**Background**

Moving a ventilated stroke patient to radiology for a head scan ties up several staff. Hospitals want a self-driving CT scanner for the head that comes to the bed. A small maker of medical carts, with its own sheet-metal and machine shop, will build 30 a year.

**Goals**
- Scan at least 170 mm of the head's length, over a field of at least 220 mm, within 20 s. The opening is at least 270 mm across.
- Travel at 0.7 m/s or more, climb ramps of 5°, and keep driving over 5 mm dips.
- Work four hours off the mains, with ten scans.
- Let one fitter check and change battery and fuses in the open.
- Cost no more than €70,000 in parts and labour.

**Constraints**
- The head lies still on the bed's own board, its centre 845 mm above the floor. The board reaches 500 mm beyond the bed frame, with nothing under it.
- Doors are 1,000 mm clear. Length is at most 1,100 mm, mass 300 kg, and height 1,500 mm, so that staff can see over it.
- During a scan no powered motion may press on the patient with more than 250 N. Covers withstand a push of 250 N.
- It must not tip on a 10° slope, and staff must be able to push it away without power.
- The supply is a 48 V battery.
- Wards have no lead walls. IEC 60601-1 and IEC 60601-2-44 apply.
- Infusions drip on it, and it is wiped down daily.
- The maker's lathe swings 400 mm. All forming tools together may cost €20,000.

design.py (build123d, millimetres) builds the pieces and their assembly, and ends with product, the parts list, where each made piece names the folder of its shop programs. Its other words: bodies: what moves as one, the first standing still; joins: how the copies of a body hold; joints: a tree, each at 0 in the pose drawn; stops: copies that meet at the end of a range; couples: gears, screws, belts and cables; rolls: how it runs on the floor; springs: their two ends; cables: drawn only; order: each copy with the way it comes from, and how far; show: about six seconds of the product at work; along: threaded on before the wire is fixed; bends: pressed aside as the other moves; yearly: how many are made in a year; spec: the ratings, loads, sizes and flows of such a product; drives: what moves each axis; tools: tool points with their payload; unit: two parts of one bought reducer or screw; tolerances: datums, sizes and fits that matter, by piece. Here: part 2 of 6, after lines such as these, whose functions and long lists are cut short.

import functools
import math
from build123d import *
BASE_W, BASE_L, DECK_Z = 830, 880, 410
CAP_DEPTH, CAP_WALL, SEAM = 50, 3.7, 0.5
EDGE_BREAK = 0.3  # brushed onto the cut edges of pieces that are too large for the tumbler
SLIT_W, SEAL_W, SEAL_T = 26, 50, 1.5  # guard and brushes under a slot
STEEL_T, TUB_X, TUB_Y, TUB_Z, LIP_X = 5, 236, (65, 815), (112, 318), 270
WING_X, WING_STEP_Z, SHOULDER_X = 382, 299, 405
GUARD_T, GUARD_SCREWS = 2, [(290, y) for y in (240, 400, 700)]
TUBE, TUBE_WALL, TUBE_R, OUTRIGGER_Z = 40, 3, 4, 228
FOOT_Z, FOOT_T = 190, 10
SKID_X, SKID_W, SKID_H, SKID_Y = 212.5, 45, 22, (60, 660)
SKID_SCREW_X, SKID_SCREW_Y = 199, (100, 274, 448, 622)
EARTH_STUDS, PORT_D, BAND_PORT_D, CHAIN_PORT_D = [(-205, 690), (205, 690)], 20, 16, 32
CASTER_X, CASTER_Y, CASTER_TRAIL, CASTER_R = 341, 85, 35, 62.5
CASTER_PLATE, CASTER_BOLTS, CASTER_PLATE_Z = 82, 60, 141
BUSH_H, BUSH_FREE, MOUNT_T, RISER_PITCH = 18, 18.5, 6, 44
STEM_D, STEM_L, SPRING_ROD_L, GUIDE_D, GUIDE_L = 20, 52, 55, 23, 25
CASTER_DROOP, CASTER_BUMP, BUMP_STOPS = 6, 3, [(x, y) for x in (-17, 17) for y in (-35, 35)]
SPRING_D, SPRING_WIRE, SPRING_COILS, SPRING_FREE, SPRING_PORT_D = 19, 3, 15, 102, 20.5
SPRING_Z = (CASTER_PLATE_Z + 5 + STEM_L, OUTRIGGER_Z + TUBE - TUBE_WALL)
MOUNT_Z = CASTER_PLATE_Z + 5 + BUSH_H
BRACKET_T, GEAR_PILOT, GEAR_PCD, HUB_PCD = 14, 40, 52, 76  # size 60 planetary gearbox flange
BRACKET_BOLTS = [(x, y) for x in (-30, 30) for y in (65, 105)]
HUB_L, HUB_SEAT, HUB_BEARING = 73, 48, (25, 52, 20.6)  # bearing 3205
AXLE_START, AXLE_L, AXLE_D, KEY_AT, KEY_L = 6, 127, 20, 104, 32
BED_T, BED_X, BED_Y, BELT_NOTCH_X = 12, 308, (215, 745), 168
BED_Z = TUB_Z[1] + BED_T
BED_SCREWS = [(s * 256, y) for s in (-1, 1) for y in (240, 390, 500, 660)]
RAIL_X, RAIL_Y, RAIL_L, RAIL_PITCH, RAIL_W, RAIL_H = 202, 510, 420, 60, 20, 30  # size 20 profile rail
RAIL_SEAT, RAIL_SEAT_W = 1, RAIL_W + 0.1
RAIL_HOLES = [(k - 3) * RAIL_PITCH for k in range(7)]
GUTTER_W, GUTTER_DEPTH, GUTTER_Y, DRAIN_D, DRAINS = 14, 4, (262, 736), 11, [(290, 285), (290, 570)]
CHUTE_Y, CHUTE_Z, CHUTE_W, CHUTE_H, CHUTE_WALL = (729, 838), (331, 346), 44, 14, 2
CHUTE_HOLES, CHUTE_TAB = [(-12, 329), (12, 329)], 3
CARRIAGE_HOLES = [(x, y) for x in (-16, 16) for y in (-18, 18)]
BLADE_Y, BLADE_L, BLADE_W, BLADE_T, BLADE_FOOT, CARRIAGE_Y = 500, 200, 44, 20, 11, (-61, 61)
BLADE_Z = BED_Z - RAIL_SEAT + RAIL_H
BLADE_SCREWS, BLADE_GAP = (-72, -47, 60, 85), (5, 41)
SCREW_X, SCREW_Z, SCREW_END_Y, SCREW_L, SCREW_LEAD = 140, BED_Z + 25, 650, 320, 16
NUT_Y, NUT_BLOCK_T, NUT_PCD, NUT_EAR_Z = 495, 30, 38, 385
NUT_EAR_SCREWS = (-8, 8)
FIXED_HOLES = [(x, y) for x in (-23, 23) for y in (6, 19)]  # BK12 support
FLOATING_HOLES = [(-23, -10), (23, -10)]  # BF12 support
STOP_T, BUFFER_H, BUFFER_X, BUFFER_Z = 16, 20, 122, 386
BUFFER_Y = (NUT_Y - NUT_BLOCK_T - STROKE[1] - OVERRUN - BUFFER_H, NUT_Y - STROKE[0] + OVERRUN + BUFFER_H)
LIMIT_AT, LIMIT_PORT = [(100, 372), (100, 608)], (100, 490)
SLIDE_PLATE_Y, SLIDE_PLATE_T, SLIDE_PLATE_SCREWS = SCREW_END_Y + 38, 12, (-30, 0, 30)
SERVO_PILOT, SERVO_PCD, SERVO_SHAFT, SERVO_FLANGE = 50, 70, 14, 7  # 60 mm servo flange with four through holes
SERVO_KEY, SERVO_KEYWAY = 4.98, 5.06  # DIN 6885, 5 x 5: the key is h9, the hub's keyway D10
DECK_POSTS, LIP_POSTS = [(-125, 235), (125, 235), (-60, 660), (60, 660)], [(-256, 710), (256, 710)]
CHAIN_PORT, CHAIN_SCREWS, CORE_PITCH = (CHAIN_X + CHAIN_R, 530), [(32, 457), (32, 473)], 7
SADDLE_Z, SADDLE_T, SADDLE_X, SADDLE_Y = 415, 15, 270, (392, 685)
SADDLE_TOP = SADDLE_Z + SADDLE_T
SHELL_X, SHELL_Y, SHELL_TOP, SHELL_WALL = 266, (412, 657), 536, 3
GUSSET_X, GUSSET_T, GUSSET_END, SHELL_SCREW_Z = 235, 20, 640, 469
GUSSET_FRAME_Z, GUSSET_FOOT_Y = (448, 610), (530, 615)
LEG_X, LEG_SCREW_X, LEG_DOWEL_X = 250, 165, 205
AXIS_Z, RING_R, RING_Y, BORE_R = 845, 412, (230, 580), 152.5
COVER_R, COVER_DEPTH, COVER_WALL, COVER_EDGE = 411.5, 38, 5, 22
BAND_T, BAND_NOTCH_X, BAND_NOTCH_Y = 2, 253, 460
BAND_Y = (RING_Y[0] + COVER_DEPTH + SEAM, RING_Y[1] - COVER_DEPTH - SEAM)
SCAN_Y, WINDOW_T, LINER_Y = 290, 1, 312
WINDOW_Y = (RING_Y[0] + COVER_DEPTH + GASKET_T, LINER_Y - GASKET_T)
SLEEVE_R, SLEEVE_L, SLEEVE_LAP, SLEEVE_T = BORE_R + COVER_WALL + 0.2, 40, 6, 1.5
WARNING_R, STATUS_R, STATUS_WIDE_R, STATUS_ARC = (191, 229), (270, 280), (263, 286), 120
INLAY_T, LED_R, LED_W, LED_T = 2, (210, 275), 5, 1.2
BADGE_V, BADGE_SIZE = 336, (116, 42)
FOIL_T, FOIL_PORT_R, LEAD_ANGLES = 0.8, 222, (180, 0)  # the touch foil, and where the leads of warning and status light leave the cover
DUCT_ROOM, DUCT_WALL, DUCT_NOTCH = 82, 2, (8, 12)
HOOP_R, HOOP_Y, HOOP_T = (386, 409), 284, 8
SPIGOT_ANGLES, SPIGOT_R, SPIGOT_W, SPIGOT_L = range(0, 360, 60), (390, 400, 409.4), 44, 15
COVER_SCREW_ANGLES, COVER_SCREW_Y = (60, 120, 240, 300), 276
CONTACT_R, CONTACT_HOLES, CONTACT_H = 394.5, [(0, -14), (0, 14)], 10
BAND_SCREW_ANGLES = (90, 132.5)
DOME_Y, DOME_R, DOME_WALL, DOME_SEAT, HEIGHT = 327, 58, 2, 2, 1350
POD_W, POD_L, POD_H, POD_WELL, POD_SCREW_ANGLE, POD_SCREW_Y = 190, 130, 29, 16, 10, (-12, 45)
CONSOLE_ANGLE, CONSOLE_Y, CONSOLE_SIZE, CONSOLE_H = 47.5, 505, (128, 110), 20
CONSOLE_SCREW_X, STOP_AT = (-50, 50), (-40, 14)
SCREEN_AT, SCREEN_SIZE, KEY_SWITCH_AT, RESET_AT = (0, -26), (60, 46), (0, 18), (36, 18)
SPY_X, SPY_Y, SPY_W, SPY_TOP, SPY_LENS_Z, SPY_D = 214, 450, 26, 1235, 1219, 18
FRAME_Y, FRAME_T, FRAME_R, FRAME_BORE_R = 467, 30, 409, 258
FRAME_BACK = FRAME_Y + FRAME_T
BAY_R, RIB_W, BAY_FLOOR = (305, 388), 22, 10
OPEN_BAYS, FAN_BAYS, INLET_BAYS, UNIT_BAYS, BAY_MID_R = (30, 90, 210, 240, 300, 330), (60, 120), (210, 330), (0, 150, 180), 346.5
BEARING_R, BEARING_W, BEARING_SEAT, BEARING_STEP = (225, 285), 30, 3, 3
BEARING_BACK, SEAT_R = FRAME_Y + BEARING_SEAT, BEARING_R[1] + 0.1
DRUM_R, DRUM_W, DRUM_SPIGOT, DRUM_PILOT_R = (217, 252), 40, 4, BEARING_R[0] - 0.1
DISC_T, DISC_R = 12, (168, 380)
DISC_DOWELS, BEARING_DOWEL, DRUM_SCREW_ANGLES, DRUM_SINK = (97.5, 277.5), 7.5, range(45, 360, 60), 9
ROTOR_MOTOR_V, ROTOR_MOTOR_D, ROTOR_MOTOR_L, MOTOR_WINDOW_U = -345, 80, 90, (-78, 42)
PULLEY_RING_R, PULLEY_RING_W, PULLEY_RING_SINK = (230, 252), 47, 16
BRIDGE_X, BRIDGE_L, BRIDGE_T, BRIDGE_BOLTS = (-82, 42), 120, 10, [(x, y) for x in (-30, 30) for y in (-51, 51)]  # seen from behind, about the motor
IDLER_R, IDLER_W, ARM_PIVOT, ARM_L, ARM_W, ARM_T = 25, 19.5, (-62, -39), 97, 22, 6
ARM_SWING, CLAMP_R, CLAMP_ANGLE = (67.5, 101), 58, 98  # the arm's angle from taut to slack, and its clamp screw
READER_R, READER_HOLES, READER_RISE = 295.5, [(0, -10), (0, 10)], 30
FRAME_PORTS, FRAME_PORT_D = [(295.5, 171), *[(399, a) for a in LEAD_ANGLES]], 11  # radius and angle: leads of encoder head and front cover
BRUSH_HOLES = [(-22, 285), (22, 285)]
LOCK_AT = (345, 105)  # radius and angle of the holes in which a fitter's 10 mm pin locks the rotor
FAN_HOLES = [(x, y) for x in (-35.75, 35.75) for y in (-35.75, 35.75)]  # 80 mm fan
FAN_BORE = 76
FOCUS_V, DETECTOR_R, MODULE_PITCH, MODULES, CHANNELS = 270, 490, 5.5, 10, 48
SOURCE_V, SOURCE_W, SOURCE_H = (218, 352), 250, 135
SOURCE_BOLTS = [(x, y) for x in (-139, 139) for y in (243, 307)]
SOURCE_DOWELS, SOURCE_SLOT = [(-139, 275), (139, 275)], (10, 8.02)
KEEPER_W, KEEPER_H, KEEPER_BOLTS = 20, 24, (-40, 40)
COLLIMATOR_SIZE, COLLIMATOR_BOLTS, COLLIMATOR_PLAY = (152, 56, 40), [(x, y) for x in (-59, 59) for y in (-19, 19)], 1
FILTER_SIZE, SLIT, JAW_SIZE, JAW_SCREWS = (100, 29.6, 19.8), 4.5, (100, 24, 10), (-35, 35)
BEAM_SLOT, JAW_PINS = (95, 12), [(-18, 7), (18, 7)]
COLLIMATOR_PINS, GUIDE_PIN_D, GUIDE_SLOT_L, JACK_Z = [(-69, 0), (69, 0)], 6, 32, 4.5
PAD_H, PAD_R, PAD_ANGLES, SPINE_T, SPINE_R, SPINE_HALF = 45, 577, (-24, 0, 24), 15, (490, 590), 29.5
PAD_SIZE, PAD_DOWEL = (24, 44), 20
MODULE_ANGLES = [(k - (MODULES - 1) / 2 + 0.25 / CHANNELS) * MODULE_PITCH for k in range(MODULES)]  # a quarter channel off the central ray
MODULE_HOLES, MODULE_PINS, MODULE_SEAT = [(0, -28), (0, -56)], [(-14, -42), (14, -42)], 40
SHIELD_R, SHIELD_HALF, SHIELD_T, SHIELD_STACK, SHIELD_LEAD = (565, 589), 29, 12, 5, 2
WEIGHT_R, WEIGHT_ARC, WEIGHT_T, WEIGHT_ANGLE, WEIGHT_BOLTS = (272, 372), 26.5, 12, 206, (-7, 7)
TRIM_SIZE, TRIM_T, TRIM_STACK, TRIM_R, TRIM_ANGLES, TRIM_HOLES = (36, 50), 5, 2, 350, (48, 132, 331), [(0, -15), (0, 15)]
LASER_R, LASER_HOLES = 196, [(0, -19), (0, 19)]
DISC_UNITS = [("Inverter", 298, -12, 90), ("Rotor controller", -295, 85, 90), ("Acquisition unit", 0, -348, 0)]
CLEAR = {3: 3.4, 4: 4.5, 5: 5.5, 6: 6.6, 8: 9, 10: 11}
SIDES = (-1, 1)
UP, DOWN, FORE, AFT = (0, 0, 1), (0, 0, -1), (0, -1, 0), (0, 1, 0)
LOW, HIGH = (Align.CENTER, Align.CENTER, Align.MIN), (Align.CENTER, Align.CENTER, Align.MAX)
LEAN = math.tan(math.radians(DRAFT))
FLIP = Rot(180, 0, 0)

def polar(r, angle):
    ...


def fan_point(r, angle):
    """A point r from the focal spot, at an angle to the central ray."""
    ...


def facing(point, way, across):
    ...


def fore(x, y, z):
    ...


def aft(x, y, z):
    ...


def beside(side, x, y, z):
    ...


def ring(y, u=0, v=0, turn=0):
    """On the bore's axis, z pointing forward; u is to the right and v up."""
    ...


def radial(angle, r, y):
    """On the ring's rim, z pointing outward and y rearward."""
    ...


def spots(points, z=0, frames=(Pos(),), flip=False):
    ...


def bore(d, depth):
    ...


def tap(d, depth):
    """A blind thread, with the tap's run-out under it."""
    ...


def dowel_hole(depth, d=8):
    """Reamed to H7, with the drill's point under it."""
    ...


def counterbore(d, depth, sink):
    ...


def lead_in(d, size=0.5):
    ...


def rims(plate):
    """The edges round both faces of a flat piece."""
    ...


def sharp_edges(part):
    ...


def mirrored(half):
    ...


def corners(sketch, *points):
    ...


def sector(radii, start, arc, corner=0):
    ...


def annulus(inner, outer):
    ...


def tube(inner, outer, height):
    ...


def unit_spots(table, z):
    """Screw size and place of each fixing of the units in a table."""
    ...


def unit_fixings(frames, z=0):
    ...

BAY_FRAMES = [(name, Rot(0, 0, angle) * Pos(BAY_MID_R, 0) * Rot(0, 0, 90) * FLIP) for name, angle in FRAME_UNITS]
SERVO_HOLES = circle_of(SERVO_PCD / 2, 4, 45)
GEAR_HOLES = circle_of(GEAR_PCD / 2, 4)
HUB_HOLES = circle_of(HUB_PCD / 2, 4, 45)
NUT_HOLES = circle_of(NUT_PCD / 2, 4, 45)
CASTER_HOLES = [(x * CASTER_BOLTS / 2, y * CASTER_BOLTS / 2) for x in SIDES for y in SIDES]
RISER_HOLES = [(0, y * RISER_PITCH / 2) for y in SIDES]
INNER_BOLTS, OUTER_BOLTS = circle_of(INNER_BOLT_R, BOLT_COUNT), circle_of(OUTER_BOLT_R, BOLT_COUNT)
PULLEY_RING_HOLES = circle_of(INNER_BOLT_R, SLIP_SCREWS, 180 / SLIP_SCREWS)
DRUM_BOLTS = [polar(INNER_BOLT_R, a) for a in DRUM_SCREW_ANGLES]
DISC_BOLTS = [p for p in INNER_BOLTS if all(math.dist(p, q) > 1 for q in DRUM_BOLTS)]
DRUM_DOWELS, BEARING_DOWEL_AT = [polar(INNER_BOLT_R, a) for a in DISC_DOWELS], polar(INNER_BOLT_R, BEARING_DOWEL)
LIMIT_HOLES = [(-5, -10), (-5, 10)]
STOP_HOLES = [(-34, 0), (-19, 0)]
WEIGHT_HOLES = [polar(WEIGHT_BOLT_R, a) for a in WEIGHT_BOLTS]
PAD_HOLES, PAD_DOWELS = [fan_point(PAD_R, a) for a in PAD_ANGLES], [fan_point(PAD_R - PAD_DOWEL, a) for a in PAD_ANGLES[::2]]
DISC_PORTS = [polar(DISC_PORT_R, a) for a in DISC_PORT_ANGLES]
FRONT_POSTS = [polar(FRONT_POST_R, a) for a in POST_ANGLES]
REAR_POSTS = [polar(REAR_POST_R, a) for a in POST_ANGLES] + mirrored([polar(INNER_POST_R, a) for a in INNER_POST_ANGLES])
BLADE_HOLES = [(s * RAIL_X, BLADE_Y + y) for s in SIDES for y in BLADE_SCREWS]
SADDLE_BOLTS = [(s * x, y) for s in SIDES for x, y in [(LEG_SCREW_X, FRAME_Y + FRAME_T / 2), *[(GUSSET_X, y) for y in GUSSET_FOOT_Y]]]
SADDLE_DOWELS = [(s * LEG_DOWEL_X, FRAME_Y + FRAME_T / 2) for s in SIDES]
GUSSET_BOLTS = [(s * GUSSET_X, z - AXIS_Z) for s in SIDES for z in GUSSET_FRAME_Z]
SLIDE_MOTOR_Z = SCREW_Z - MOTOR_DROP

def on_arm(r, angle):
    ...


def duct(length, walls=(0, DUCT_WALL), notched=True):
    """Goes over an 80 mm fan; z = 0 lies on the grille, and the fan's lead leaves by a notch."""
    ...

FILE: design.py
def make_well_guard():
    """Roofs a wheel well, and keeps hands and splashes off the slide; turned over, it serves the other side."""
    with BuildPart() as guard:
        with BuildSketch(), Locations((LIP_X + 1, sum(TUB_Y) / 2)):
            RectangleRounded(SHOULDER_X - LIP_X - 1, TUB_Y[1] - TUB_Y[0] - 2, 4, align=(Align.MIN, Align.CENTER))
        extrude(amount=GUARD_T)
        for d, points in ((CLEAR[4], GUARD_SCREWS), (DRAIN_D, DRAINS)):
            with Locations(*spots(points, GUARD_T)):
                bore(d, GUARD_T)
    return guard.part


OUTRIGGER_L = CASTER_X + TUBE / 2 + 6 - TUB_X
STUB_L = OUTRIGGER_Z - FOOT_Z - FOOT_T


def box_tube(length):
    with BuildPart() as bar:
        with BuildSketch():
            RectangleRounded(TUBE, TUBE, TUBE_R)
            RectangleRounded(TUBE - 2 * TUBE_WALL, TUBE - 2 * TUBE_WALL, TUBE_R - TUBE_WALL, mode=Mode.SUBTRACT)
        extrude(amount=length)
    return bar.part


def make_outrigger():
    """The caster's spring stands up through the hole in its lower wall."""
    with BuildPart() as bar:
        add(box_tube(OUTRIGGER_L))
        with Locations(fore(0, -TUBE / 2, CASTER_X - TUB_X)):
            bore(SPRING_PORT_D, 2 * TUBE_WALL)
    return bar.part


def make_caster_stub():
    return box_tube(STUB_L)


def make_caster_foot():
    with BuildPart() as foot:
        with BuildSketch():
            RectangleRounded(TUBE + 10, RISER_PITCH + 22, 8)
            Circle(STEM_D / 2 + 1, mode=Mode.SUBTRACT)
        extrude(amount=FOOT_T)
        with Locations(*spots(RISER_HOLES, FOOT_T)):
            bore(8, FOOT_T)
    return foot.part


RISER_H = FOOT_Z - MOUNT_Z - MOUNT_T


def make_caster_riser():
    """Holds the plain bush in which the caster's stem slides."""
    with BuildPart() as riser:
        with BuildSketch():
            RectangleRounded(32, RISER_PITCH + 16, 6)
        extrude(amount=RISER_H)
        with Locations((0, 0, RISER_H)):
            bore(GUIDE_D, RISER_H)
            lead_in(GUIDE_D)
        with Locations(*spots(RISER_HOLES, RISER_H)):
            bore(CLEAR[8], RISER_H)
    return riser.part


def make_caster_mount():
    with BuildPart() as plate:
        with BuildSketch():
            RectangleRounded(CASTER_PLATE, CASTER_PLATE, 8)
        extrude(amount=MOUNT_T)
        for d, points in ((6, CASTER_HOLES), (CLEAR[8], RISER_HOLES), (5, BUMP_STOPS), (GUIDE_D + 0.5, [(0, 0)])):
            with Locations(*spots(points, MOUNT_T)):
                bore(d, MOUNT_T)
    return plate.part


def make_caster_spring():
    """13.4 N/mm: it bears 470 N of the caster's load and the stiff rubber bushes the rest, so the base stands steady in a scan.

    Over a hollow it pushes the caster down to the bolts' heads, still with 390 N, and both drive wheels keep their grip"""
    return tube(SPRING_D / 2 - SPRING_WIRE, SPRING_D / 2, SPRING_Z[1] - SPRING_Z[0])


SKID_SECTION, SKID_R = mirrored([(3, -6), (3, -SKID_H), (SKID_W / 2, -SKID_H), (SKID_W / 2, 0)]), 0.5


def make_skid():
    """A slotted bar under the tub, along z; its top is y = 0. The holes lie in two rows, so that it suits either side."""
    with BuildPart() as skid:
        with BuildSketch() as section:
            Polygon(*SKID_SECTION, align=None)
            fillet(section.vertices(), SKID_R)
        extrude(amount=SKID_Y[1] - SKID_Y[0], dir=UP)
        chamfer(rims(skid), EDGE_BREAK)
        with Locations(*[facing((s * (SKID_X - SKID_SCREW_X), 0, SKID_Y[1] - y), AFT, (1, 0, 0)) for s in SIDES for y in SKID_SCREW_Y]):
            tap(6, 14)
    return skid.part


# ---------------------------------------------------------------- wheel drives

def make_wheel_bracket():
    """The gearbox seats on z = 0, the hub on the other face; both centre in one bore."""
    with BuildPart() as plate:
        with BuildSketch() as s:
            Circle(47)
            Rectangle(94, 122, align=(Align.CENTER, Align.MIN))
            fillet(s.vertices().group_by(Axis.Y)[-1], 10)
        extrude(amount=BRACKET_T)
        with Locations((0, 0, BRACKET_T)):
            bore(GEAR_PILOT, BRACKET_T)
        with Locations((0, 0, BRACKET_T), FLIP):
            lead_in(GEAR_PILOT)
        with Locations(*spots(GEAR_HOLES, BRACKET_T)):
            counterbore(5, BRACKET_T, 5.5)
        for d, points in ((6, HUB_HOLES), (8, BRACKET_BOLTS)):
            with Locations(*spots(points, BRACKET_T)):
                bore(d, BRACKET_T)
    return plate.part


HUB_FLANGE_D, HUB_FLANGE_T, HUB_D, HUB_SPIGOT, HUB_BORE = 92, 10, 64, 4, 33
HUB_PILOT_D, HUB_RELIEF = GEAR_PILOT - 0.04, (45, 3)
CLIP_GROOVE = (55, 2.15)  # DIN 472, 52 x 2


def make_wheel_hub():
    with BuildPart() as hub:
        Cylinder(HUB_FLANGE_D / 2, HUB_FLANGE_T, align=LOW)
        Cylinder(HUB_D / 2, HUB_L, align=LOW)
        Cylinder(HUB_PILOT_D / 2, HUB_SPIGOT, align=HIGH)
        ends = hub.edges().filter_by(GeomType.CIRCLE).sort_by(Axis.Z)
        chamfer([ends[0], ends[-1]], 0.5)
        with Locations((0, 0, HUB_L)):
            bore(HUB_BORE, HUB_L + HUB_SPIGOT)
            bore(HUB_RELIEF[0], HUB_L - HUB_SEAT + HUB_RELIEF[1])
            bore(HUB_BEARING[1], HUB_L - HUB_SEAT)
            lead_in(HUB_BEARING[1])
        with Locations((0, 0, HUB_SEAT + HUB_BEARING[2] + CLIP_GROOVE[1])):
            bore(*CLIP_GROOVE)
        with Locations(*spots(HUB_HOLES, HUB_FLANGE_T)):
            bore(CLEAR[6], HUB_FLANGE_T)
    return hub.part


AXLE_SOCKET_D, AXLE_SOCKET_DEPTH, AXLE_THREAD = 30, 31, 20
AXLE_SHOULDER = BRACKET_T + HUB_SEAT - AXLE_START
AXLE_STEPS = [(AXLE_SOCKET_D, AXLE_SHOULDER), (HUB_BEARING[0] + 0.01, AXLE_SHOULDER + HUB_BEARING[2] - 0.6), (AXLE_D - 0.02, AXLE_L)]
KEY_FLOOR = AXLE_D / 2 - 3.5  # DIN 6885, 6 x 6
AXLE_SLOTS = [(0, 2 * AXLE_SOCKET_DEPTH - 2, SERVO_KEYWAY, 5), (KEY_AT, KEY_L, 6, KEY_FLOOR)]


def key_slot(middle, length, width, floor):
    with BuildSketch(Plane.YZ.offset(floor)) as s, Locations((0, middle)):
        SlotOverall(length, width, rotation=90)
    return s.sketch


def make_axle():
    """Socket and key slot for the gearbox shaft at z = 0; bearing seat, wheel seat and keyway beyond."""
    with BuildPart() as axle:
        for d, length in AXLE_STEPS:
            Cylinder(d / 2, length, align=LOW)
        rims = axle.edges().filter_by(GeomType.CIRCLE).group_by(Axis.Z)
        chamfer([rims[0][0], rims[2].sort_by(SortBy.RADIUS)[-1], rims[3][0]], 0.5)
        with Locations(FLIP):
            bore(SERVO_SHAFT, AXLE_SOCKET_DEPTH)
            lead_in(SERVO_SHAFT)
        with Locations((0, 0, AXLE_L)):
            tap(8, AXLE_THREAD)
        for slot in AXLE_SLOTS:
            extrude(key_slot(*slot), AXLE_SOCKET_D / 2, mode=Mode.SUBTRACT)
    return axle.part


# ---------------------------------------------------------------- scan slide

RAIL_SPOTS = [(s * RAIL_X, RAIL_Y + y) for s in SIDES for y in RAIL_HOLES]
SUPPORT_SPOTS = [(s * SCREW_X + x, end + y) for s in SIDES for end, holes in ((SCREW_END_Y, FIXED_HOLES), (SCREW_END_Y - SCREW_L, FLOATING_HOLES)) for x, y in holes]
STOP_FRAMES = [Pos(BUFFER_X, y + s * STOP_T / 2) for s, y in zip(SIDES, BUFFER_Y)]
SLIDE_PLATE_SPOTS = [(x, SLIDE_PLATE_Y - SLIDE_PLATE_T / 2) for x in SLIDE_PLATE_SCREWS]


def gutter(side):
    """Runs round a rail, under the deck's slit, and out over the tub's lip to two drains in the wheel well."""
    length = GUTTER_Y[1] - GUTTER_Y[0]
    with BuildSketch() as s:
        for x, y in DRAINS:
            with Locations((side * (RAIL_X + x) / 2, y)):
                SlotCenterToCenter(x - RAIL_X, GUTTER_W)
        with Locations((side * RAIL_X, sum(GUTTER_Y) / 2)):
            RectangleRounded(SLIT_W + 2 * GUTTER_W, length, GUTTER_W / 2)
            RectangleRounded(SLIT_W, length - 2 * GUTTER_W, 3, mode=Mode.SUBTRACT)
    return s.sketch


def rail_seats():
    with BuildSketch() as s, Locations(*[(side * RAIL_X, sum(GUTTER_Y) / 2) for side in SIDES]):
        RectangleRounded(RAIL_SEAT_W, GUTTER_Y[1] - GUTTER_Y[0] - GUTTER_W, GUTTER_W / 2)
    return s.sketch


def make_bed():
    """Unpierced under the deck's slots: what drips through them is led past the electrics to the floor."""
    with BuildPart() as bed:
        with BuildSketch():
            with Locations((0, sum(BED_Y) / 2)):
                RectangleRounded(2 * BED_X, BED_Y[1] - BED_Y[0], 12)
            with Locations((0, SLIDE_PLATE_Y + 6)):
                RectangleRounded(2 * BELT_NOTCH_X, 200, 3, align=(Align.CENTER, Align.MIN), mode=Mode.SUBTRACT)  # room for the belt
        extrude(amount=BED_T)
        for outline, depth in ((rail_seats(), RAIL_SEAT), *[(gutter(side), GUTTER_DEPTH) for side in SIDES]):
            extrude(Plane.XY.offset(BED_T) * outline, depth, dir=DOWN, mode=Mode.SUBTRACT)
        for d, places in ((5, spots(RAIL_SPOTS + CHAIN_SCREWS, BED_T)), (4, spots(mirrored(GUARD_SCREWS), BED_T)), (6, spots(SUPPORT_SPOTS + BED_SCREWS, BED_T)), (6, spots(STOP_HOLES, BED_T, STOP_FRAMES)),
                          (4, spots(LIMIT_HOLES, BED_T, [Pos(p) for p in LIMIT_AT])), (CLEAR[5], spots(DECK_POSTS + LIP_POSTS + SLIDE_PLATE_SPOTS, BED_T)),
                          (PORT_D, spots([LIMIT_PORT], BED_T)), (CHAIN_PORT_D, spots([CHAIN_PORT], BED_T)), (DRAIN_D, spots(mirrored(DRAINS), BED_T))):
            with Locations(*places):
                bore(d, BED_T)
    return bed.part


CHUTE_WAY = Vector(0, CHUTE_Y[1] - CHUTE_Y[0], CHUTE_Z[1] - CHUTE_Z[0]).normalized()


def make_drip_chute():
    """Lies under a slit where the bed has ended, and runs forward into the gutter; its tab is screwed to the rear bulkhead's back."""
    (y0, y1), (z0, z1), w = CHUTE_Y, CHUTE_Z, CHUTE_WALL
    slope, wall_y = CHUTE_WAY.Z / CHUTE_WAY.Y, TUB_Y[1] + STEEL_T
    with BuildPart() as chute:
        with BuildSketch(Plane.YZ):
            Polygon((y0, z0), (y1, z1), (y1, z1 + CHUTE_H), (y0, z0 + CHUTE_H), align=None)
            with Locations((wall_y, CHUTE_HOLES[0][1] - 7)):
                Rectangle(CHUTE_TAB, 28, align=(Align.MIN, Align.MIN))
        extrude(amount=CHUTE_W / 2, both=True)
        with BuildSketch(Plane.YZ):
            Polygon((y0, z0 + w), (y1 - w, z1 + w - w * slope), (y1 - w, z1 + 2 * CHUTE_H), (y0, z1 + 2 * CHUTE_H), align=None)
        extrude(amount=CHUTE_W / 2 - w, both=True, mode=Mode.SUBTRACT)
        with Locations(*spots(CHUTE_HOLES, CHUTE_TAB, [aft(0, wall_y, 0)])):
            bore(CLEAR[4], CHUTE_TAB)
    return chute.part


BLADE_H = SADDLE_Z - BLADE_Z
BLADE_FOOT_HOLES = [(x, at + y) for at in CARRIAGE_Y for x, y in CARRIAGE_HOLES]
NUT_EAR_Y = [NUT_Y - NUT_BLOCK_T / 2 + y for y in NUT_EAR_SCREWS]


def make_blade():
    """Stands on two carriages and reaches up through the deck; the cables rise in the gap of the left one."""
    with BuildPart() as blade:
        Box(BLADE_W, BLADE_L, BLADE_FOOT, align=LOW)
        Box(BLADE_T, BLADE_L, BLADE_H, align=LOW)
        with Locations((0, sum(BLADE_GAP) / 2, BLADE_FOOT)):
            Box(BLADE_T, BLADE_GAP[1] - BLADE_GAP[0], BLADE_H, align=LOW, mode=Mode.SUBTRACT)
        with Locations(*spots(BLADE_FOOT_HOLES, BLADE_FOOT)):
            bore(CLEAR[5], BLADE_FOOT)
        with Locations(*spots([(0, y) for y in BLADE_SCREWS], BLADE_H)):
            tap(10, 22)
        with Locations(*[beside(1, BLADE_T / 2, y - BLADE_Y, NUT_EAR_Z - BLADE_Z) for y in NUT_EAR_Y]):
            bore(CLEAR[6], BLADE_T)
    return blade.part


NUT_REACH, NUT_BACK = RAIL_X - BLADE_T / 2 - SCREW_X, 26


def make_nut_block():
    """Holds a ball nut and bolts to a blade; turned over, it serves the other side. The left one tows the energy chain, the right one meets the buffers."""
    with BuildPart() as block:
        with BuildSketch() as s:
            ledge = BLADE_Z + BLADE_FOOT - SCREW_Z
            outline = [(-NUT_BACK, -21), (NUT_BACK, -21), (NUT_BACK, ledge), (NUT_REACH, ledge), (NUT_REACH, 43), (-NUT_BACK, 43)]
            Polygon(*outline, align=None)
            fillet(corners(s, *outline[:3], outline[5]), 7)
        extrude(amount=NUT_BLOCK_T)
        with Locations((0, 0, NUT_BLOCK_T)):
            bore(28, NUT_BLOCK_T)
        with Locations((0, 0, NUT_BLOCK_T), FLIP):
            lead_in(28)
        with Locations(*spots(NUT_HOLES, NUT_BLOCK_T)):
            bore(5, NUT_BLOCK_T)
        with Locations(*[facing((NUT_REACH, NUT_EAR_Z - SCREW_Z, NUT_BLOCK_T / 2 + z), (1, 0, 0), UP) for z in NUT_EAR_SCREWS]):
            tap(6, 14)
        with Locations(*[facing((-NUT_BACK, NUT_EAR_Z - SCREW_Z, NUT_BLOCK_T / 2 + z), (-1, 0, 0), UP) for z in NUT_EAR_SCREWS]):
            tap(5, 12)
    return block.part


STOP_W, STOP_POST_W, STOP_FOOT = 50, 16, 14


def make_stop_block():
    """Stands beside the right ball screw, away from the deck's slot; the buffer screws into either face of its post."""
    with BuildPart() as block:
        with Locations((STOP_POST_W / 2, 0)):
            Box(STOP_W, STOP_T, STOP_FOOT, align=(Align.MAX, Align.CENTER, Align.MIN))
        Box(STOP_POST_W, STOP_T, BUFFER_Z - BED_Z + 10, align=LOW)
        with Locations(*spots(STOP_HOLES, STOP_FOOT)):
            bore(CLEAR[6], STOP_FOOT)
        with Locations(aft(0, STOP_T / 2, BUFFER_Z - BED_Z)):
            bore(6, STOP_T)
    return block.part


def make_slide_motor_plate():
    """Hangs under the bed; the slots tension the belt."""
    top = TUB_Z[1] - SLIDE_MOTOR_Z
    with BuildPart() as plate:
        with BuildSketch() as s:
            Polygon(*mirrored([(42, -40), (42, top)]), align=None)
            fillet(s.vertices().group_by(Axis.Y)[0], 8)
            SlotCenterToCenter(6, SERVO_PILOT + 0.4, rotation=90, mode=Mode.SUBTRACT)
            with Locations(*SERVO_HOLES):
                SlotCenterToCenter(6, CLEAR[5], rotation=90, mode=Mode.SUBTRACT)
        extrude(amount=SLIDE_PLATE_T)
        with Locations(*[aft(x, top, SLIDE_PLATE_T / 2) for x in SLIDE_PLATE_SCREWS]):
            tap(5, 15)
    return plate.part


# ---------------------------------------------------------------- saddle

CABLE_GAP_Y = BLADE_Y + sum(BLADE_GAP) / 2
SADDLE_PORT, SADDLE_EDGE = (-RAIL_X, CABLE_GAP_Y), 2


def make_saddle_plate():
    with BuildPart() as plate:
        with BuildSketch():
            with Locations((0, sum(SADDLE_Y) / 2)):
                RectangleRounded(2 * SADDLE_X, SADDLE_Y[1] - SADDLE_Y[0], 4)
            with Locations(SADDLE_PORT):
                Circle(CHAIN_PORT_D / 2, mode=Mode.SUBTRACT)
        extrude(amount=SADDLE_T)
        chamfer(plate.faces().sort_by(Axis.Z)[-1].outer_wire().edges(), SADDLE_EDGE)
        with Locations(*spots(BLADE_HOLES, SADDLE_T)):
            bore(CLEAR[10], SADDLE_T)
        with Locations(*spots(SADDLE_BOLTS, 0, flip=True)):
            counterbore(10, SADDLE_T, 10)
        with Locations(*spots(SADDLE_DOWELS, SADDLE_T)):
            bore(8, SADDLE_T)
    return plate.part


def make_gusset():
    """x runs rearward from the frame, y up from the saddle plate."""
    length, top = GUSSET_END - FRAME_BACK, GUSSET_FRAME_Z[1] - SADDLE_TOP + 18
    with BuildPart() as gusset:
        with BuildSketch() as s:
            outline = [(0, 0), (length, 0), (length, 55), (42, 62), (34, top), (0, top)]
            Polygon(*outline, align=None)
            fillet(corners(s, *outline[2:5]), 10)
        extrude(amount=GUSSET_T / 2, both=True)
        with Locations(*[facing((0, z - SADDLE_TOP, 0), (-1, 0, 0), UP) for z in GUSSET_FRAME_Z]):
            tap(10, 18)
        with Locations(*[fore(y - FRAME_BACK, 0, 0) for y in GUSSET_FOOT_Y]):
            tap(10, 22)
        with Locations(facing((length, SHELL_SCREW_Z - SADDLE_TOP, 0), (1, 0, 0), UP)):
            tap(5, 12)
    return gusset.part


SHELL_FLOOR = 6


def saddle_shell(side):
    """Half of the saddle's cover, standing on z = 0 and hugging the ring."""
    high, axis_z, w = SHELL_TOP - SADDLE_TOP, AXIS_Z - SADDLE_TOP, SHELL_WALL
    with BuildPart() as shell:
        with Locations((0, sum(SHELL_Y) / 2)):
            Box(2 * SHELL_X, SHELL_Y[1] - SHELL_Y[0], high, align=LOW)
            fillet(shell.edges().filter_by(Axis.Z), w)
            Box(2 * (SHELL_X - w), SHELL_Y[1] - SHELL_Y[0] - 2 * w, high - w, align=LOW, mode=Mode.SUBTRACT)
        with Locations(fore(0, RING_Y[1] + 1, axis_z)):
            Cylinder(RING_R + 1, RING_Y[1] - RING_Y[0], align=LOW, mode=Mode.SUBTRACT)
        for x, y0, y1 in ((SEAM / 2, 0, BASE_L), (70, 0, RING_Y[1])):
            with Locations((side * (x - 300), (y0 + y1) / 2, 0)):
                Box(600, y1 - y0, 400, mode=Mode.SUBTRACT)
        for frame, length in ((fore(side * GUSSET_X, SHELL_Y[0], SHELL_SCREW_Z - SADDLE_TOP), FRAME_Y - SHELL_Y[0]), (aft(side * GUSSET_X, SHELL_Y[1], SHELL_SCREW_Z - SADDLE_TOP), SHELL_Y[1] - GUSSET_END)):
            with Locations(frame):
                Cylinder(8.5, length, align=HIGH)
                bore(11, length - SHELL_FLOOR)
                bore(CLEAR[5], length)
    return shell.part


def make_left_saddle_shell():
    return saddle_shell(-1)


def make_right_saddle_shell():
    return saddle_shell(1)


# ---------------------------------------------------------------- ring frame and rotor drive

def bay():
    """The pocket between two ribs, about the x axis."""
    with BuildSketch() as s:
        add(sector(BAY_R, -15, 30))
        with Locations(Rot(0, 0, -15), Rot(0, 0, 15)):
            Rectangle(4 * FRAME_R, RIB_W, mode=Mode.SUBTRACT)
        fillet([v for v in s.vertices() if abs(v.Y) > 1], 12)
    return s.sketch


FAN_FRAMES = [Rot(0, 0, a) * Pos(BAY_MID_R, 0) for a in FAN_BAYS]
VENT_FRAMES = FAN_FRAMES + [Rot(0, 0, a) * Pos(BAY_MID_R, 0) for a in INLET_BAYS]
CONSOLE_SCREW_FRAMES = [radial(CONSOLE_ANGLE, RING_R, FRAME_Y + FRAME_T / 2) * Pos(x, 0) for x in CONSOLE_SCREW_X]


def make_ring_frame():
    """Its rear face is z = 0; two legs stand on the saddle plate."""
    sole, here = SADDLE_TOP - AXIS_Z, ring(FRAME_BACK).inverse()
    with BuildPart() as frame:
        with BuildSketch() as s:
            Circle(FRAME_R)
            for side in SIDES:
                with Locations((side * (LEG_X - 60), sole)):
                    Rectangle(120, 130, align=(Align.CENTER, Align.MIN))
            fillet([v for v in s.vertices() if sole + 1 < v.Y < -1], 11)
            Circle(FRAME_BORE_R, mode=Mode.SUBTRACT)
            add([bay().rotate(Axis.Z, a) for a in OPEN_BAYS], mode=Mode.SUBTRACT)
            with Locations((sum(MOTOR_WINDOW_U) / 2, ROTOR_MOTOR_V)):
                RectangleRounded(MOTOR_WINDOW_U[1] - MOTOR_WINDOW_U[0], ROTOR_MOTOR_D + 4, 25, mode=Mode.SUBTRACT)
            with Locations(*FAN_FRAMES):
                Circle(FAN_BORE / 2, mode=Mode.SUBTRACT)
        extrude(amount=FRAME_T)
        with BuildSketch(Plane.XY.offset(BAY_FLOOR)):
            add([bay().rotate(Axis.Z, a) for a in FAN_BAYS + UNIT_BAYS])
        extrude(amount=FRAME_T, mode=Mode.SUBTRACT)
        with Locations((0, 0, FRAME_T)):
            bore(2 * SEAT_R, BEARING_SEAT)
            lead_in(2 * SEAT_R)
        with Locations(*spots(OUTER_BOLTS, FRAME_T - BEARING_SEAT)):
            tap(8, 17)
        with Locations(*spots(BRIDGE_BOLTS, 0, [Pos(0, ROTOR_MOTOR_V)], flip=True)):
            tap(6, 15)
        with Locations(*spots(READER_HOLES, FRAME_T, [Pos(-READER_R, 0)])):
            tap(4, 12)
        with Locations(*spots([(s * GUSSET_X, SHELL_SCREW_Z - AXIS_Z) for s in SIDES], FRAME_T), *spots(BRUSH_HOLES, 0, flip=True)):
            tap(5, 12)
        for d, points in ((CLEAR[5], FRONT_POSTS + REAR_POSTS), (CLEAR[10], GUSSET_BOLTS), (10.5, [polar(*LOCK_AT)]), (FRAME_PORT_D, [polar(*port) for port in FRAME_PORTS])):
            with Locations(*spots(points, FRAME_T)):
                bore(d, FRAME_T)
        with Locations(*spots(FAN_HOLES, BAY_FLOOR, FAN_FRAMES), *[spot * FLIP for spot in unit_fixings(BAY_FRAMES, -BAY_FLOOR)]):
            bore(4, BAY_FLOOR)
        with Locations(*[fore(s * LEG_SCREW_X, sole, FRAME_T / 2) for s in SIDES]):
            tap(10, 22)
        with Locations(*[fore(s * LEG_DOWEL_X, sole, FRAME_T / 2) for s in SIDES]):
            dowel_hole(16)
        rim = math.sqrt(FRAME_R**2 - CONSOLE_SCREW_X[0] ** 2) - RING_R
        with Locations(*[here * radial(a, FRAME_R, FRAME_Y + FRAME_T / 2) for a in BAND_SCREW_ANGLES], *[here * f * Pos(0, 0, rim + 0.4) for f in CONSOLE_SCREW_FRAMES]):
            tap(4, 14)
    return frame.part

def make_drum():
    """Centres in the bearing's bore, is clocked by a dowel and has six screws of its own; it carries the disc and the encoder's tape."""
    with BuildPart() as drum:
        Cylinder(DRUM_R[1], DRUM_W, align=LOW)
        Cylinder(DRUM_PILOT_R, DRUM_SPIGOT, align=HIGH)
        chamfer(drum.edges().group_by(Axis.Z)[0], 0.5)
        with Locations((0, 0, DRUM_W)):
            bore(2 * DRUM_R[0], DRUM_W + DRUM_SPIGOT)
        with Locations(*spots(DISC_BOLTS, DRUM_W)):
            bore(CLEAR[8], DRUM_W)
        with Locations(*spots(DRUM_BOLTS, DRUM_W)):
            counterbore(8, DRUM_W, DRUM_SINK)
        with Locations(*spots(DRUM_DOWELS, DRUM_W), *spots([BEARING_DOWEL_AT], flip=True)):
            dowel_hole(14)
    return drum.part


def make_pulley_ring():
    """Centres on the slip ring's rim and is bolted through it to the bearing. The belt runs on it behind the frame, and slides off rearward."""
    with BuildPart() as pulley:
        extrude(annulus(*PULLEY_RING_R), PULLEY_RING_W, dir=UP)
        chamfer(pulley.edges().group_by(Axis.Z)[-1].sort_by(SortBy.RADIUS)[-1], 0.5)
        with Locations(FLIP):
            lead_in(2 * PULLEY_RING_R[0])
        with Locations(*spots(PULLEY_RING_HOLES, PULLEY_RING_W)):
            counterbore(8, PULLEY_RING_W, PULLEY_RING_SINK)
    return pulley.part


ARM_CLAMP = on_arm(CLAMP_R, CLAMP_ANGLE)


def make_motor_bridge():
    """Lies on the frame's back over the motor's window; the motor seats on z = 0, and the idler's arm on the other face."""
    with BuildPart() as bridge:
        with BuildSketch(), Locations((sum(BRIDGE_X) / 2, 0)):
            RectangleRounded(BRIDGE_X[1] - BRIDGE_X[0], BRIDGE_L, 8)
        extrude(amount=BRIDGE_T)
        for d, at in ((GEAR_PILOT, (0, 0)), (8, ARM_PIVOT), (6, ARM_CLAMP)):
            with Locations((*at, BRIDGE_T)):
                bore(d, BRIDGE_T)
        with Locations(FLIP):
            lead_in(GEAR_PILOT)
        for d, points in ((5, GEAR_HOLES), (6, BRIDGE_BOLTS)):
            with Locations(*spots(points, BRIDGE_T)):
                counterbore(d, BRIDGE_T, d + 0.5)
    return bridge.part


def make_idler_arm():
    """Pivots on the z axis and presses the idler on the belt's slack run; its swing takes up 47 mm of belt.

    A torque wrench in the 3/8 inch square sets it to 15 N m, for 150 N in the belt, and the screw in the slot clamps it."""
    with BuildPart() as arm:
        with BuildSketch():
            with BuildLine(mode=Mode.PRIVATE) as way:
                CenterArc((0, 0), CLAMP_R, CLAMP_ANGLE - ARM_SWING[1], ARM_SWING[1] - ARM_SWING[0])
            with Locations((ARM_L / 2, 0)):
                SlotCenterToCenter(ARM_L, ARM_W)
            SlotArc(way.edge(), ARM_W - 3)
            SlotArc(way.edge(), CLEAR[6], mode=Mode.SUBTRACT)
            with Locations((28, 0)):
                RectangleRounded(9.7, 9.7, 0.5, mode=Mode.SUBTRACT)
        extrude(amount=ARM_T)
        for d, x in ((CLEAR[8], 0), (8, ARM_L)):
            with Locations((x, 0, ARM_T)):
                bore(d, ARM_T)
    return arm.part


def make_reader_block():
    with BuildPart() as block:
        with BuildSketch():
            RectangleRounded(16, 36, 3)
        extrude(amount=READER_RISE)
        with Locations(*spots(READER_HOLES, READER_RISE)):
            bore(CLEAR[4], READER_RISE)
    return block.part


# ---------------------------------------------------------------- rotor

KEEPER_V = SOURCE_V[1] + KEEPER_W / 2
WEIGHT_FRAME, TRIM_FRAMES = Rot(0, 0, WEIGHT_ANGLE), [Rot(0, 0, a) * Pos(TRIM_R, 0) for a in TRIM_ANGLES]
LASER_FRAMES = [Rot(0, 0, a) * Pos(LASER_R, 0) for a in (180, 0)]
DISC_REAMED = DRUM_DOWELS + SOURCE_DOWELS + PAD_DOWELS


def make_rotor_disc():
    with BuildPart() as disc:
        with BuildSketch():
            add(annulus(*DISC_R))
            with Locations((0, 300)):
                RectangleRounded(170, 56, 20, mode=Mode.SUBTRACT)  # air for the source
            with Locations(*DISC_PORTS):
                Circle(PORT_D / 2, mode=Mode.SUBTRACT)
        extrude(amount=DISC_T)
        with Locations(*spots(DISC_BOLTS, DISC_T)):
            counterbore(8, DISC_T, 8.2)
        for d, spot in unit_spots(DISC_UNITS, DISC_T):
            with Locations(spot):
                bore(d, DISC_T)
        for d, places in ((8, spots(SOURCE_BOLTS + PAD_HOLES + [(u, KEEPER_V) for u in KEEPER_BOLTS] + DISC_REAMED, DISC_T)), (8, spots(WEIGHT_HOLES, DISC_T, [WEIGHT_FRAME])),
                          (6, spots(TRIM_HOLES, DISC_T, TRIM_FRAMES)), (4, spots(LASER_HOLES, DISC_T, LASER_FRAMES)), (10.5, spots([polar(*LOCK_AT)], DISC_T))):
            with Locations(*places):
                bore(d, DISC_T)
    return disc.part


def make_source_keeper():
    """The shoulder that the source leans on, should a bolt fail."""
    with BuildPart() as bar:
        with BuildSketch():
            RectangleRounded(112, KEEPER_W, 3)
        extrude(amount=KEEPER_H)
        with Locations(*spots([(u, 0) for u in KEEPER_BOLTS], KEEPER_H)):
            bore(CLEAR[8], KEEPER_H)
    return bar.part


JAW_Y = (SLIT + JAW_SIZE[1]) / 2
JAW_HOLES = [(x, 6) for x in JAW_SCREWS]
JAW_FRAMES = [Rot(0, 0, turn) * Pos(0, JAW_Y) for turn in (0, 180)]
FILTER_WELL, FILTER_RELIEF, PIN_DEPTH = 20, 9, 8
JACKS = [way(x, s * COLLIMATOR_SIZE[1] / 2, JACK_Z) for s, way in zip(SIDES, (fore, aft)) for x, _ in COLLIMATOR_PINS]


def make_collimator():
    """Its face z = 0 lies on the source's port; the beam leaves toward +z. The well's walls locate the filter.

    It slides along the bore on the source's two pins, each between two set screws: 1 mm moves the beam 4.8 mm across the detector's rows,
    and the two ends square it to them. Its four screws then clamp it."""
    w, l, h = COLLIMATOR_SIZE
    with BuildPart() as body:
        with BuildSketch():
            RectangleRounded(w, l, 5)
            SlotOverall(*BEAM_SLOT, mode=Mode.SUBTRACT)
        extrude(amount=h)
        with BuildSketch():
            Rectangle(FILTER_SIZE[0] + 0.1, FILTER_SIZE[1] + 0.4)
            with GridLocations(0, FILTER_SIZE[1] + 0.4 - FILTER_RELIEF, 1, 2):
                SlotCenterToCenter(FILTER_SIZE[0] + 0.1, FILTER_RELIEF)
        extrude(amount=FILTER_WELL, mode=Mode.SUBTRACT)
        with BuildSketch(), Locations(*COLLIMATOR_PINS):
            SlotOverall(GUIDE_SLOT_L, GUIDE_PIN_D + 0.05, rotation=90)
        extrude(amount=PIN_DEPTH + 1, mode=Mode.SUBTRACT)
        with Locations(*JACKS):
            bore(4, l / 2)
        with Locations(*spots(COLLIMATOR_BOLTS, h)):
            bore(5 + 2 * COLLIMATOR_PLAY, h)
        with Locations(*spots(JAW_HOLES, h, JAW_FRAMES)):
            tap(4, 9)
        with Locations(*spots(JAW_PINS, h, JAW_FRAMES)):
            dowel_hole(PIN_DEPTH + 1, 4)
    return body.part


def make_bowtie_filter():
    """Thin on the central ray, thick toward the edges of the fan."""
    w, l, h = FILTER_SIZE
    with BuildPart() as bowtie:
        with BuildSketch():
            Rectangle(w, h, align=(Align.CENTER, Align.MIN))
            with Locations((0, 2.5 + 45)):
                Circle(45, mode=Mode.SUBTRACT)
        extrude(amount=l)
    return bowtie.part


def make_collimator_jaw():
    with BuildPart() as jaw:
        Box(*JAW_SIZE, align=LOW)
        with Locations(*spots(JAW_HOLES, JAW_SIZE[2])):
            bore(CLEAR[4], JAW_SIZE[2])
        with Locations(*spots(JAW_PINS, JAW_SIZE[2])):
            bore(4, JAW_SIZE[2])
    return jaw.part


MODULE_SEATS = [Pos(fan_point(DETECTOR_R, a)) * Rot(0, 0, a) for a in MODULE_ANGLES]


def make_detector_spine():
    """Each module sits on its two pins in reamed holes, and is screwed from the front."""
    with BuildPart() as spine:
        with BuildSketch(), Locations((0, FOCUS_V)):
            add(sector(SPINE_R, -90 - SPINE_HALF, 2 * SPINE_HALF, 10))
        extrude(amount=SPINE_T)
        for d, places in ((4, spots(MODULE_HOLES + MODULE_PINS, SPINE_T, MODULE_SEATS)), (8, spots(PAD_DOWELS, SPINE_T)), (CLEAR[8], spots(PAD_HOLES, SPINE_T))):
            with Locations(*places):
                bore(d, SPINE_T)
    return spine.part


def make_detector_pad():
    """Its screw is the z axis; the outer pads are dowelled to disc and spine."""
    with BuildPart() as pad:
        with BuildSketch(), Locations((0, PAD_DOWEL / 2)):
            RectangleRounded(*PAD_SIZE, 4)
        extrude(amount=PAD_H)
        with Locations((0, 0, PAD_H)):
            bore(CLEAR[8], PAD_H)
        with Locations(Pos(0, PAD_DOWEL, PAD_H), Pos(0, PAD_DOWEL) * FLIP):
            dowel_hole(14)
    return pad.part


def fan_arc(radii, corner=0):
    with BuildSketch() as s, Locations((0, FOCUS_V)):
        add(sector(radii, -90 - SHIELD_HALF, 2 * SHIELD_HALF, corner))
    return s.sketch


def make_beam_stop():
    """Five of these stand behind the detector, across the whole fan, and balance the source."""
    with BuildPart() as plate:
        extrude(fan_arc(SHIELD_R, 1), SHIELD_T, dir=UP)
        with Locations(*spots(PAD_HOLES, SHIELD_T)):
            bore(CLEAR[8], SHIELD_T)
    return plate.part


def make_trim_weight():
    """Added or taken away at three stations when the finished rotor is balanced."""
    with BuildPart() as weight:
        with BuildSketch():
            RectangleRounded(*TRIM_SIZE, 4)
        extrude(amount=TRIM_T)
        with Locations(*spots(TRIM_HOLES, TRIM_T)):
            bore(CLEAR[6], TRIM_T)
    return weight.part


def make_balance_weight():
    with BuildPart() as weight:
        extrude(sector(WEIGHT_R, -WEIGHT_ARC / 2, WEIGHT_ARC, 8), WEIGHT_T, dir=UP)
        with Locations(*spots(WEIGHT_HOLES, WEIGHT_T)):
            bore(CLEAR[8], WEIGHT_T)
    return weight.part


# ---------------------------------------------------------------- ring covers

@functools.cache
def cover_body(wall=0, past=0):
    """A ring cover, both rims on z = 0. With wall: the room inside."""
    top = COVER_DEPTH - wall
    with BuildPart() as cover:
        with BuildSketch(Plane.XZ) as s:
            inner, outer = BORE_R + wall, COVER_R - wall
            Polygon((inner - past * LEAN, -past), (outer + past * LEAN, -past), (outer - top * LEAN, top), (inner + top * LEAN, top), align=None)
            fillet(s.vertices().group_by(Axis.Y)[-1], COVER_EDGE - wall)
        revolve(axis=Axis.Z)
    return cover.part


def status_arc(play=0):
    trim = math.degrees(play / LED_R[1])
    return sector((STATUS_WIDE_R[0] + play, STATUS_WIDE_R[1] - play), 270 - STATUS_ARC / 2 + trim, STATUS_ARC - 2 * trim, 3.2 - play)


def status_outline(play=0):
    """The status light guide: a thin ring, wider over its lowest third."""
    with BuildSketch() as s:
        add([annulus(STATUS_R[0] + play, STATUS_R[1] - play), status_arc(play)])
    return s.sketch


def badge_recess():
    with BuildSketch(Plane.XY.offset(COVER_DEPTH)) as s, Locations((0, BADGE_V)):
        SlotOverall(*BADGE_SIZE)
    return s.sketch


LED_GROOVES, LED_GROOVE_DEPTH = [(r - LED_W / 2 - 1, r + LED_W / 2 + 1) for r in LED_R], LED_T + 0.2
LED_PORTS = [polar(r, a) for r, a in zip(LED_R, LEAD_ANGLES)] + [polar(FOIL_PORT_R, LEAD_ANGLES[0])]


def make_front_cover():
    with BuildPart() as cover:
        add(cover_body())
        add(cover_body(COVER_WALL, 1), mode=Mode.SUBTRACT)
        with BuildSketch(Plane.XY.offset(COVER_DEPTH - INLAY_T)):
            add([annulus(*WARNING_R), status_outline()])
        extrude(amount=INLAY_T, dir=UP, mode=Mode.SUBTRACT)
        with BuildSketch(Plane.XY.offset(COVER_DEPTH - INLAY_T)):
            add([annulus(*radii) for radii in LED_GROOVES])
        extrude(amount=LED_GROOVE_DEPTH, dir=DOWN, mode=Mode.SUBTRACT)
        extrude(badge_recess(), -INLAY_T, mode=Mode.SUBTRACT)
        with Locations(*spots(LED_PORTS, COVER_DEPTH)):
            bore(4.5, 2 * COVER_WALL)
    return cover.part


def make_status_light_guide():
    with BuildPart() as guide:
        extrude(status_outline(0.4), INLAY_T, dir=UP)
    return guide.part


def make_warning_light_guide():
    return tube(WARNING_R[0] + 0.4, WARNING_R[1] - 0.4, INLAY_T)


REAR_POST_HOLES = [(-u, v) for u, v in REAR_POSTS]


def rear_vents():  # air comes in low and leaves behind the fans
    with BuildSketch() as s:
        with Locations(*VENT_FRAMES), GridLocations(12, 0, 7, 1):
            SlotOverall(DUCT_ROOM - 4, 6, rotation=90)
    return s.sketch


def make_rear_cover():
    with BuildPart() as cover:
        add(cover_body())
        add(cover_body(COVER_WALL, 1), mode=Mode.SUBTRACT)
        extrude(rear_vents(), COVER_DEPTH, dir=UP, mode=Mode.SUBTRACT)
        with Locations(*spots(REAR_POST_HOLES, COVER_DEPTH)):
            bore(CLEAR[5], 2 * COVER_WALL)
    return cover.part


RING_DUCT_L = RING_Y[1] - COVER_WALL - 0.1 - FRAME_BACK - 0.5


def make_ring_duct():
    """Joins a grille of the rear cover to its bay of the frame, so that air has to pass the rotor"""
    return duct(RING_DUCT_L)


def spigot_blank(grow=0):
    """A block in the front cover's edge on the x axis, and a tongue that reaches into the band."""
    with BuildPart() as blank, Locations((SPIGOT_R[0] - grow, 0, -grow), (SPIGOT_R[1] - grow, 0, -SPIGOT_L - grow)):
        Box(30, SPIGOT_W + 2 * grow, COVER_DEPTH + SPIGOT_L, align=(Align.MIN, Align.CENTER, Align.MIN))
    return blank.part


def make_cover_spigot():
    """Six are bonded into the front cover and centre it in the band; four take a screw from outside"""
    with BuildPart() as spigot:
        add(cover_body(COVER_WALL + 0.1, SEAM))
        with Locations((0, 0, -SEAM)):  # the step clears the cover's trimmed rim
            Cylinder(SPIGOT_R[2], 2 * SPIGOT_L, align=HIGH)
        add(spigot_blank(), mode=Mode.INTERSECT)
        chamfer(spigot.edges().group_by(Axis.Z)[0].filter_by(GeomType.CIRCLE), 1)
        with Locations(beside(1, SPIGOT_R[2], 0, RING_Y[0] + COVER_DEPTH - COVER_SCREW_Y)):
            bore(5, 10)  # M4 heat-set insert
    return spigot.part


CONTACT_FRAMES = [Rot(0, 0, a) * Pos(CONTACT_R, 0) for a in LEAD_ANGLES]


def make_band_hoop():
    """Stands on the long posts, just inside the band's front edge, and keeps it round under a push"""
    with BuildPart() as hoop:
        extrude(annulus(*HOOP_R), HOOP_T, dir=UP)
        for d, places in ((CLEAR[5], spots(FRONT_POSTS, HOOP_T)), (3, spots(CONTACT_HOLES, HOOP_T, CONTACT_FRAMES)), (CLEAR[6], spots([(0, 0)], HOOP_T, CONTACT_FRAMES))):
            with Locations(*places):
                bore(d, HOOP_T)
    return hoop.part


POD_SCREW_FRAMES = [radial(90 + s * POD_SCREW_ANGLE, RING_R, DOME_Y + y) for s in SIDES for y in POD_SCREW_Y]
SPY_ANGLE = math.degrees(math.acos(SPY_X / RING_R))


def under_console(x, y):
    """Angle and y on the band of a place on the console."""
    return CONSOLE_ANGLE - math.degrees(math.asin(x / RING_R)), CONSOLE_Y + y


BAND_PORTS = [under_console(*RESET_AT), (90, DOME_Y), (SPY_ANGLE, SPY_Y)]
# Holes of the band: diameter, angle, y
BAND_HOLES = [*[(CLEAR[4], a, FRAME_Y + FRAME_T / 2) for a in BAND_SCREW_ANGLES], *[(CLEAR[4], a, COVER_SCREW_Y) for a in COVER_SCREW_ANGLES],
              *[(CLEAR[4], 90 + s * POD_SCREW_ANGLE, DOME_Y + y) for s in SIDES for y in POD_SCREW_Y],
              *[(6, CONSOLE_ANGLE - math.degrees(math.asin(x / (RING_R - BAND_T / 2))), FRAME_Y + FRAME_T / 2) for x in CONSOLE_SCREW_X],
              (30, *under_console(*STOP_AT)), (20, *under_console(*KEY_SWITCH_AT)), *[(BAND_PORT_D, *port) for port in BAND_PORTS]]
BAND_NOTCH_HALF = math.degrees(math.asin(BAND_NOTCH_X / (RING_R - BAND_T)))


def band_notch():
    return sector((BORE_R, 2 * RING_R), 270 - BAND_NOTCH_HALF, 2 * BAND_NOTCH_HALF)


def make_band():
    """Rolled, with its seam welded at the bottom; its rear edge is z = 0."""
    here = ring(BAND_Y[1]).inverse()
    with BuildPart() as band:
        extrude(annulus(RING_R - BAND_T, RING_R), BAND_Y[1] - BAND_Y[0], dir=UP)
        extrude(band_notch(), BAND_Y[1] - BAND_NOTCH_Y, dir=UP, mode=Mode.SUBTRACT)
        chamfer([edge for edge in sharp_edges(band.part) if edge.length > BAND_T + 0.1], EDGE_BREAK)
        for d, angle, y in BAND_HOLES:
            with Locations(here * radial(angle, RING_R + 1, y)):
                bore(d, 6)
    return band.part


LINER_L = BAND_Y[1] - LINER_Y
WINDOW_L = WINDOW_Y[1] - WINDOW_Y[0]


def make_bore_liner():
    """Rolled from aluminium, with its seam welded and dressed flush: its free end stays round, and clear of the rotor, under a push."""
    with BuildPart() as liner:
        extrude(annulus(BORE_R, BORE_R + COVER_WALL), LINER_L, dir=UP)
        chamfer(rims(liner), EDGE_BREAK)
    return liner.part


def make_scan_window():
    """Smoke-tinted, and flush with the bore. It springs out into the two gaskets until its ends butt; pressed in at its seam, it curls up and comes out."""
    return tube(BORE_R, BORE_R + WINDOW_T, WINDOW_L)


def make_liner_sleeve():
    """Bonded round the liner's rear joint"""
    return tube(SLEEVE_R, SLEEVE_R + SLEEVE_T, SLEEVE_L)
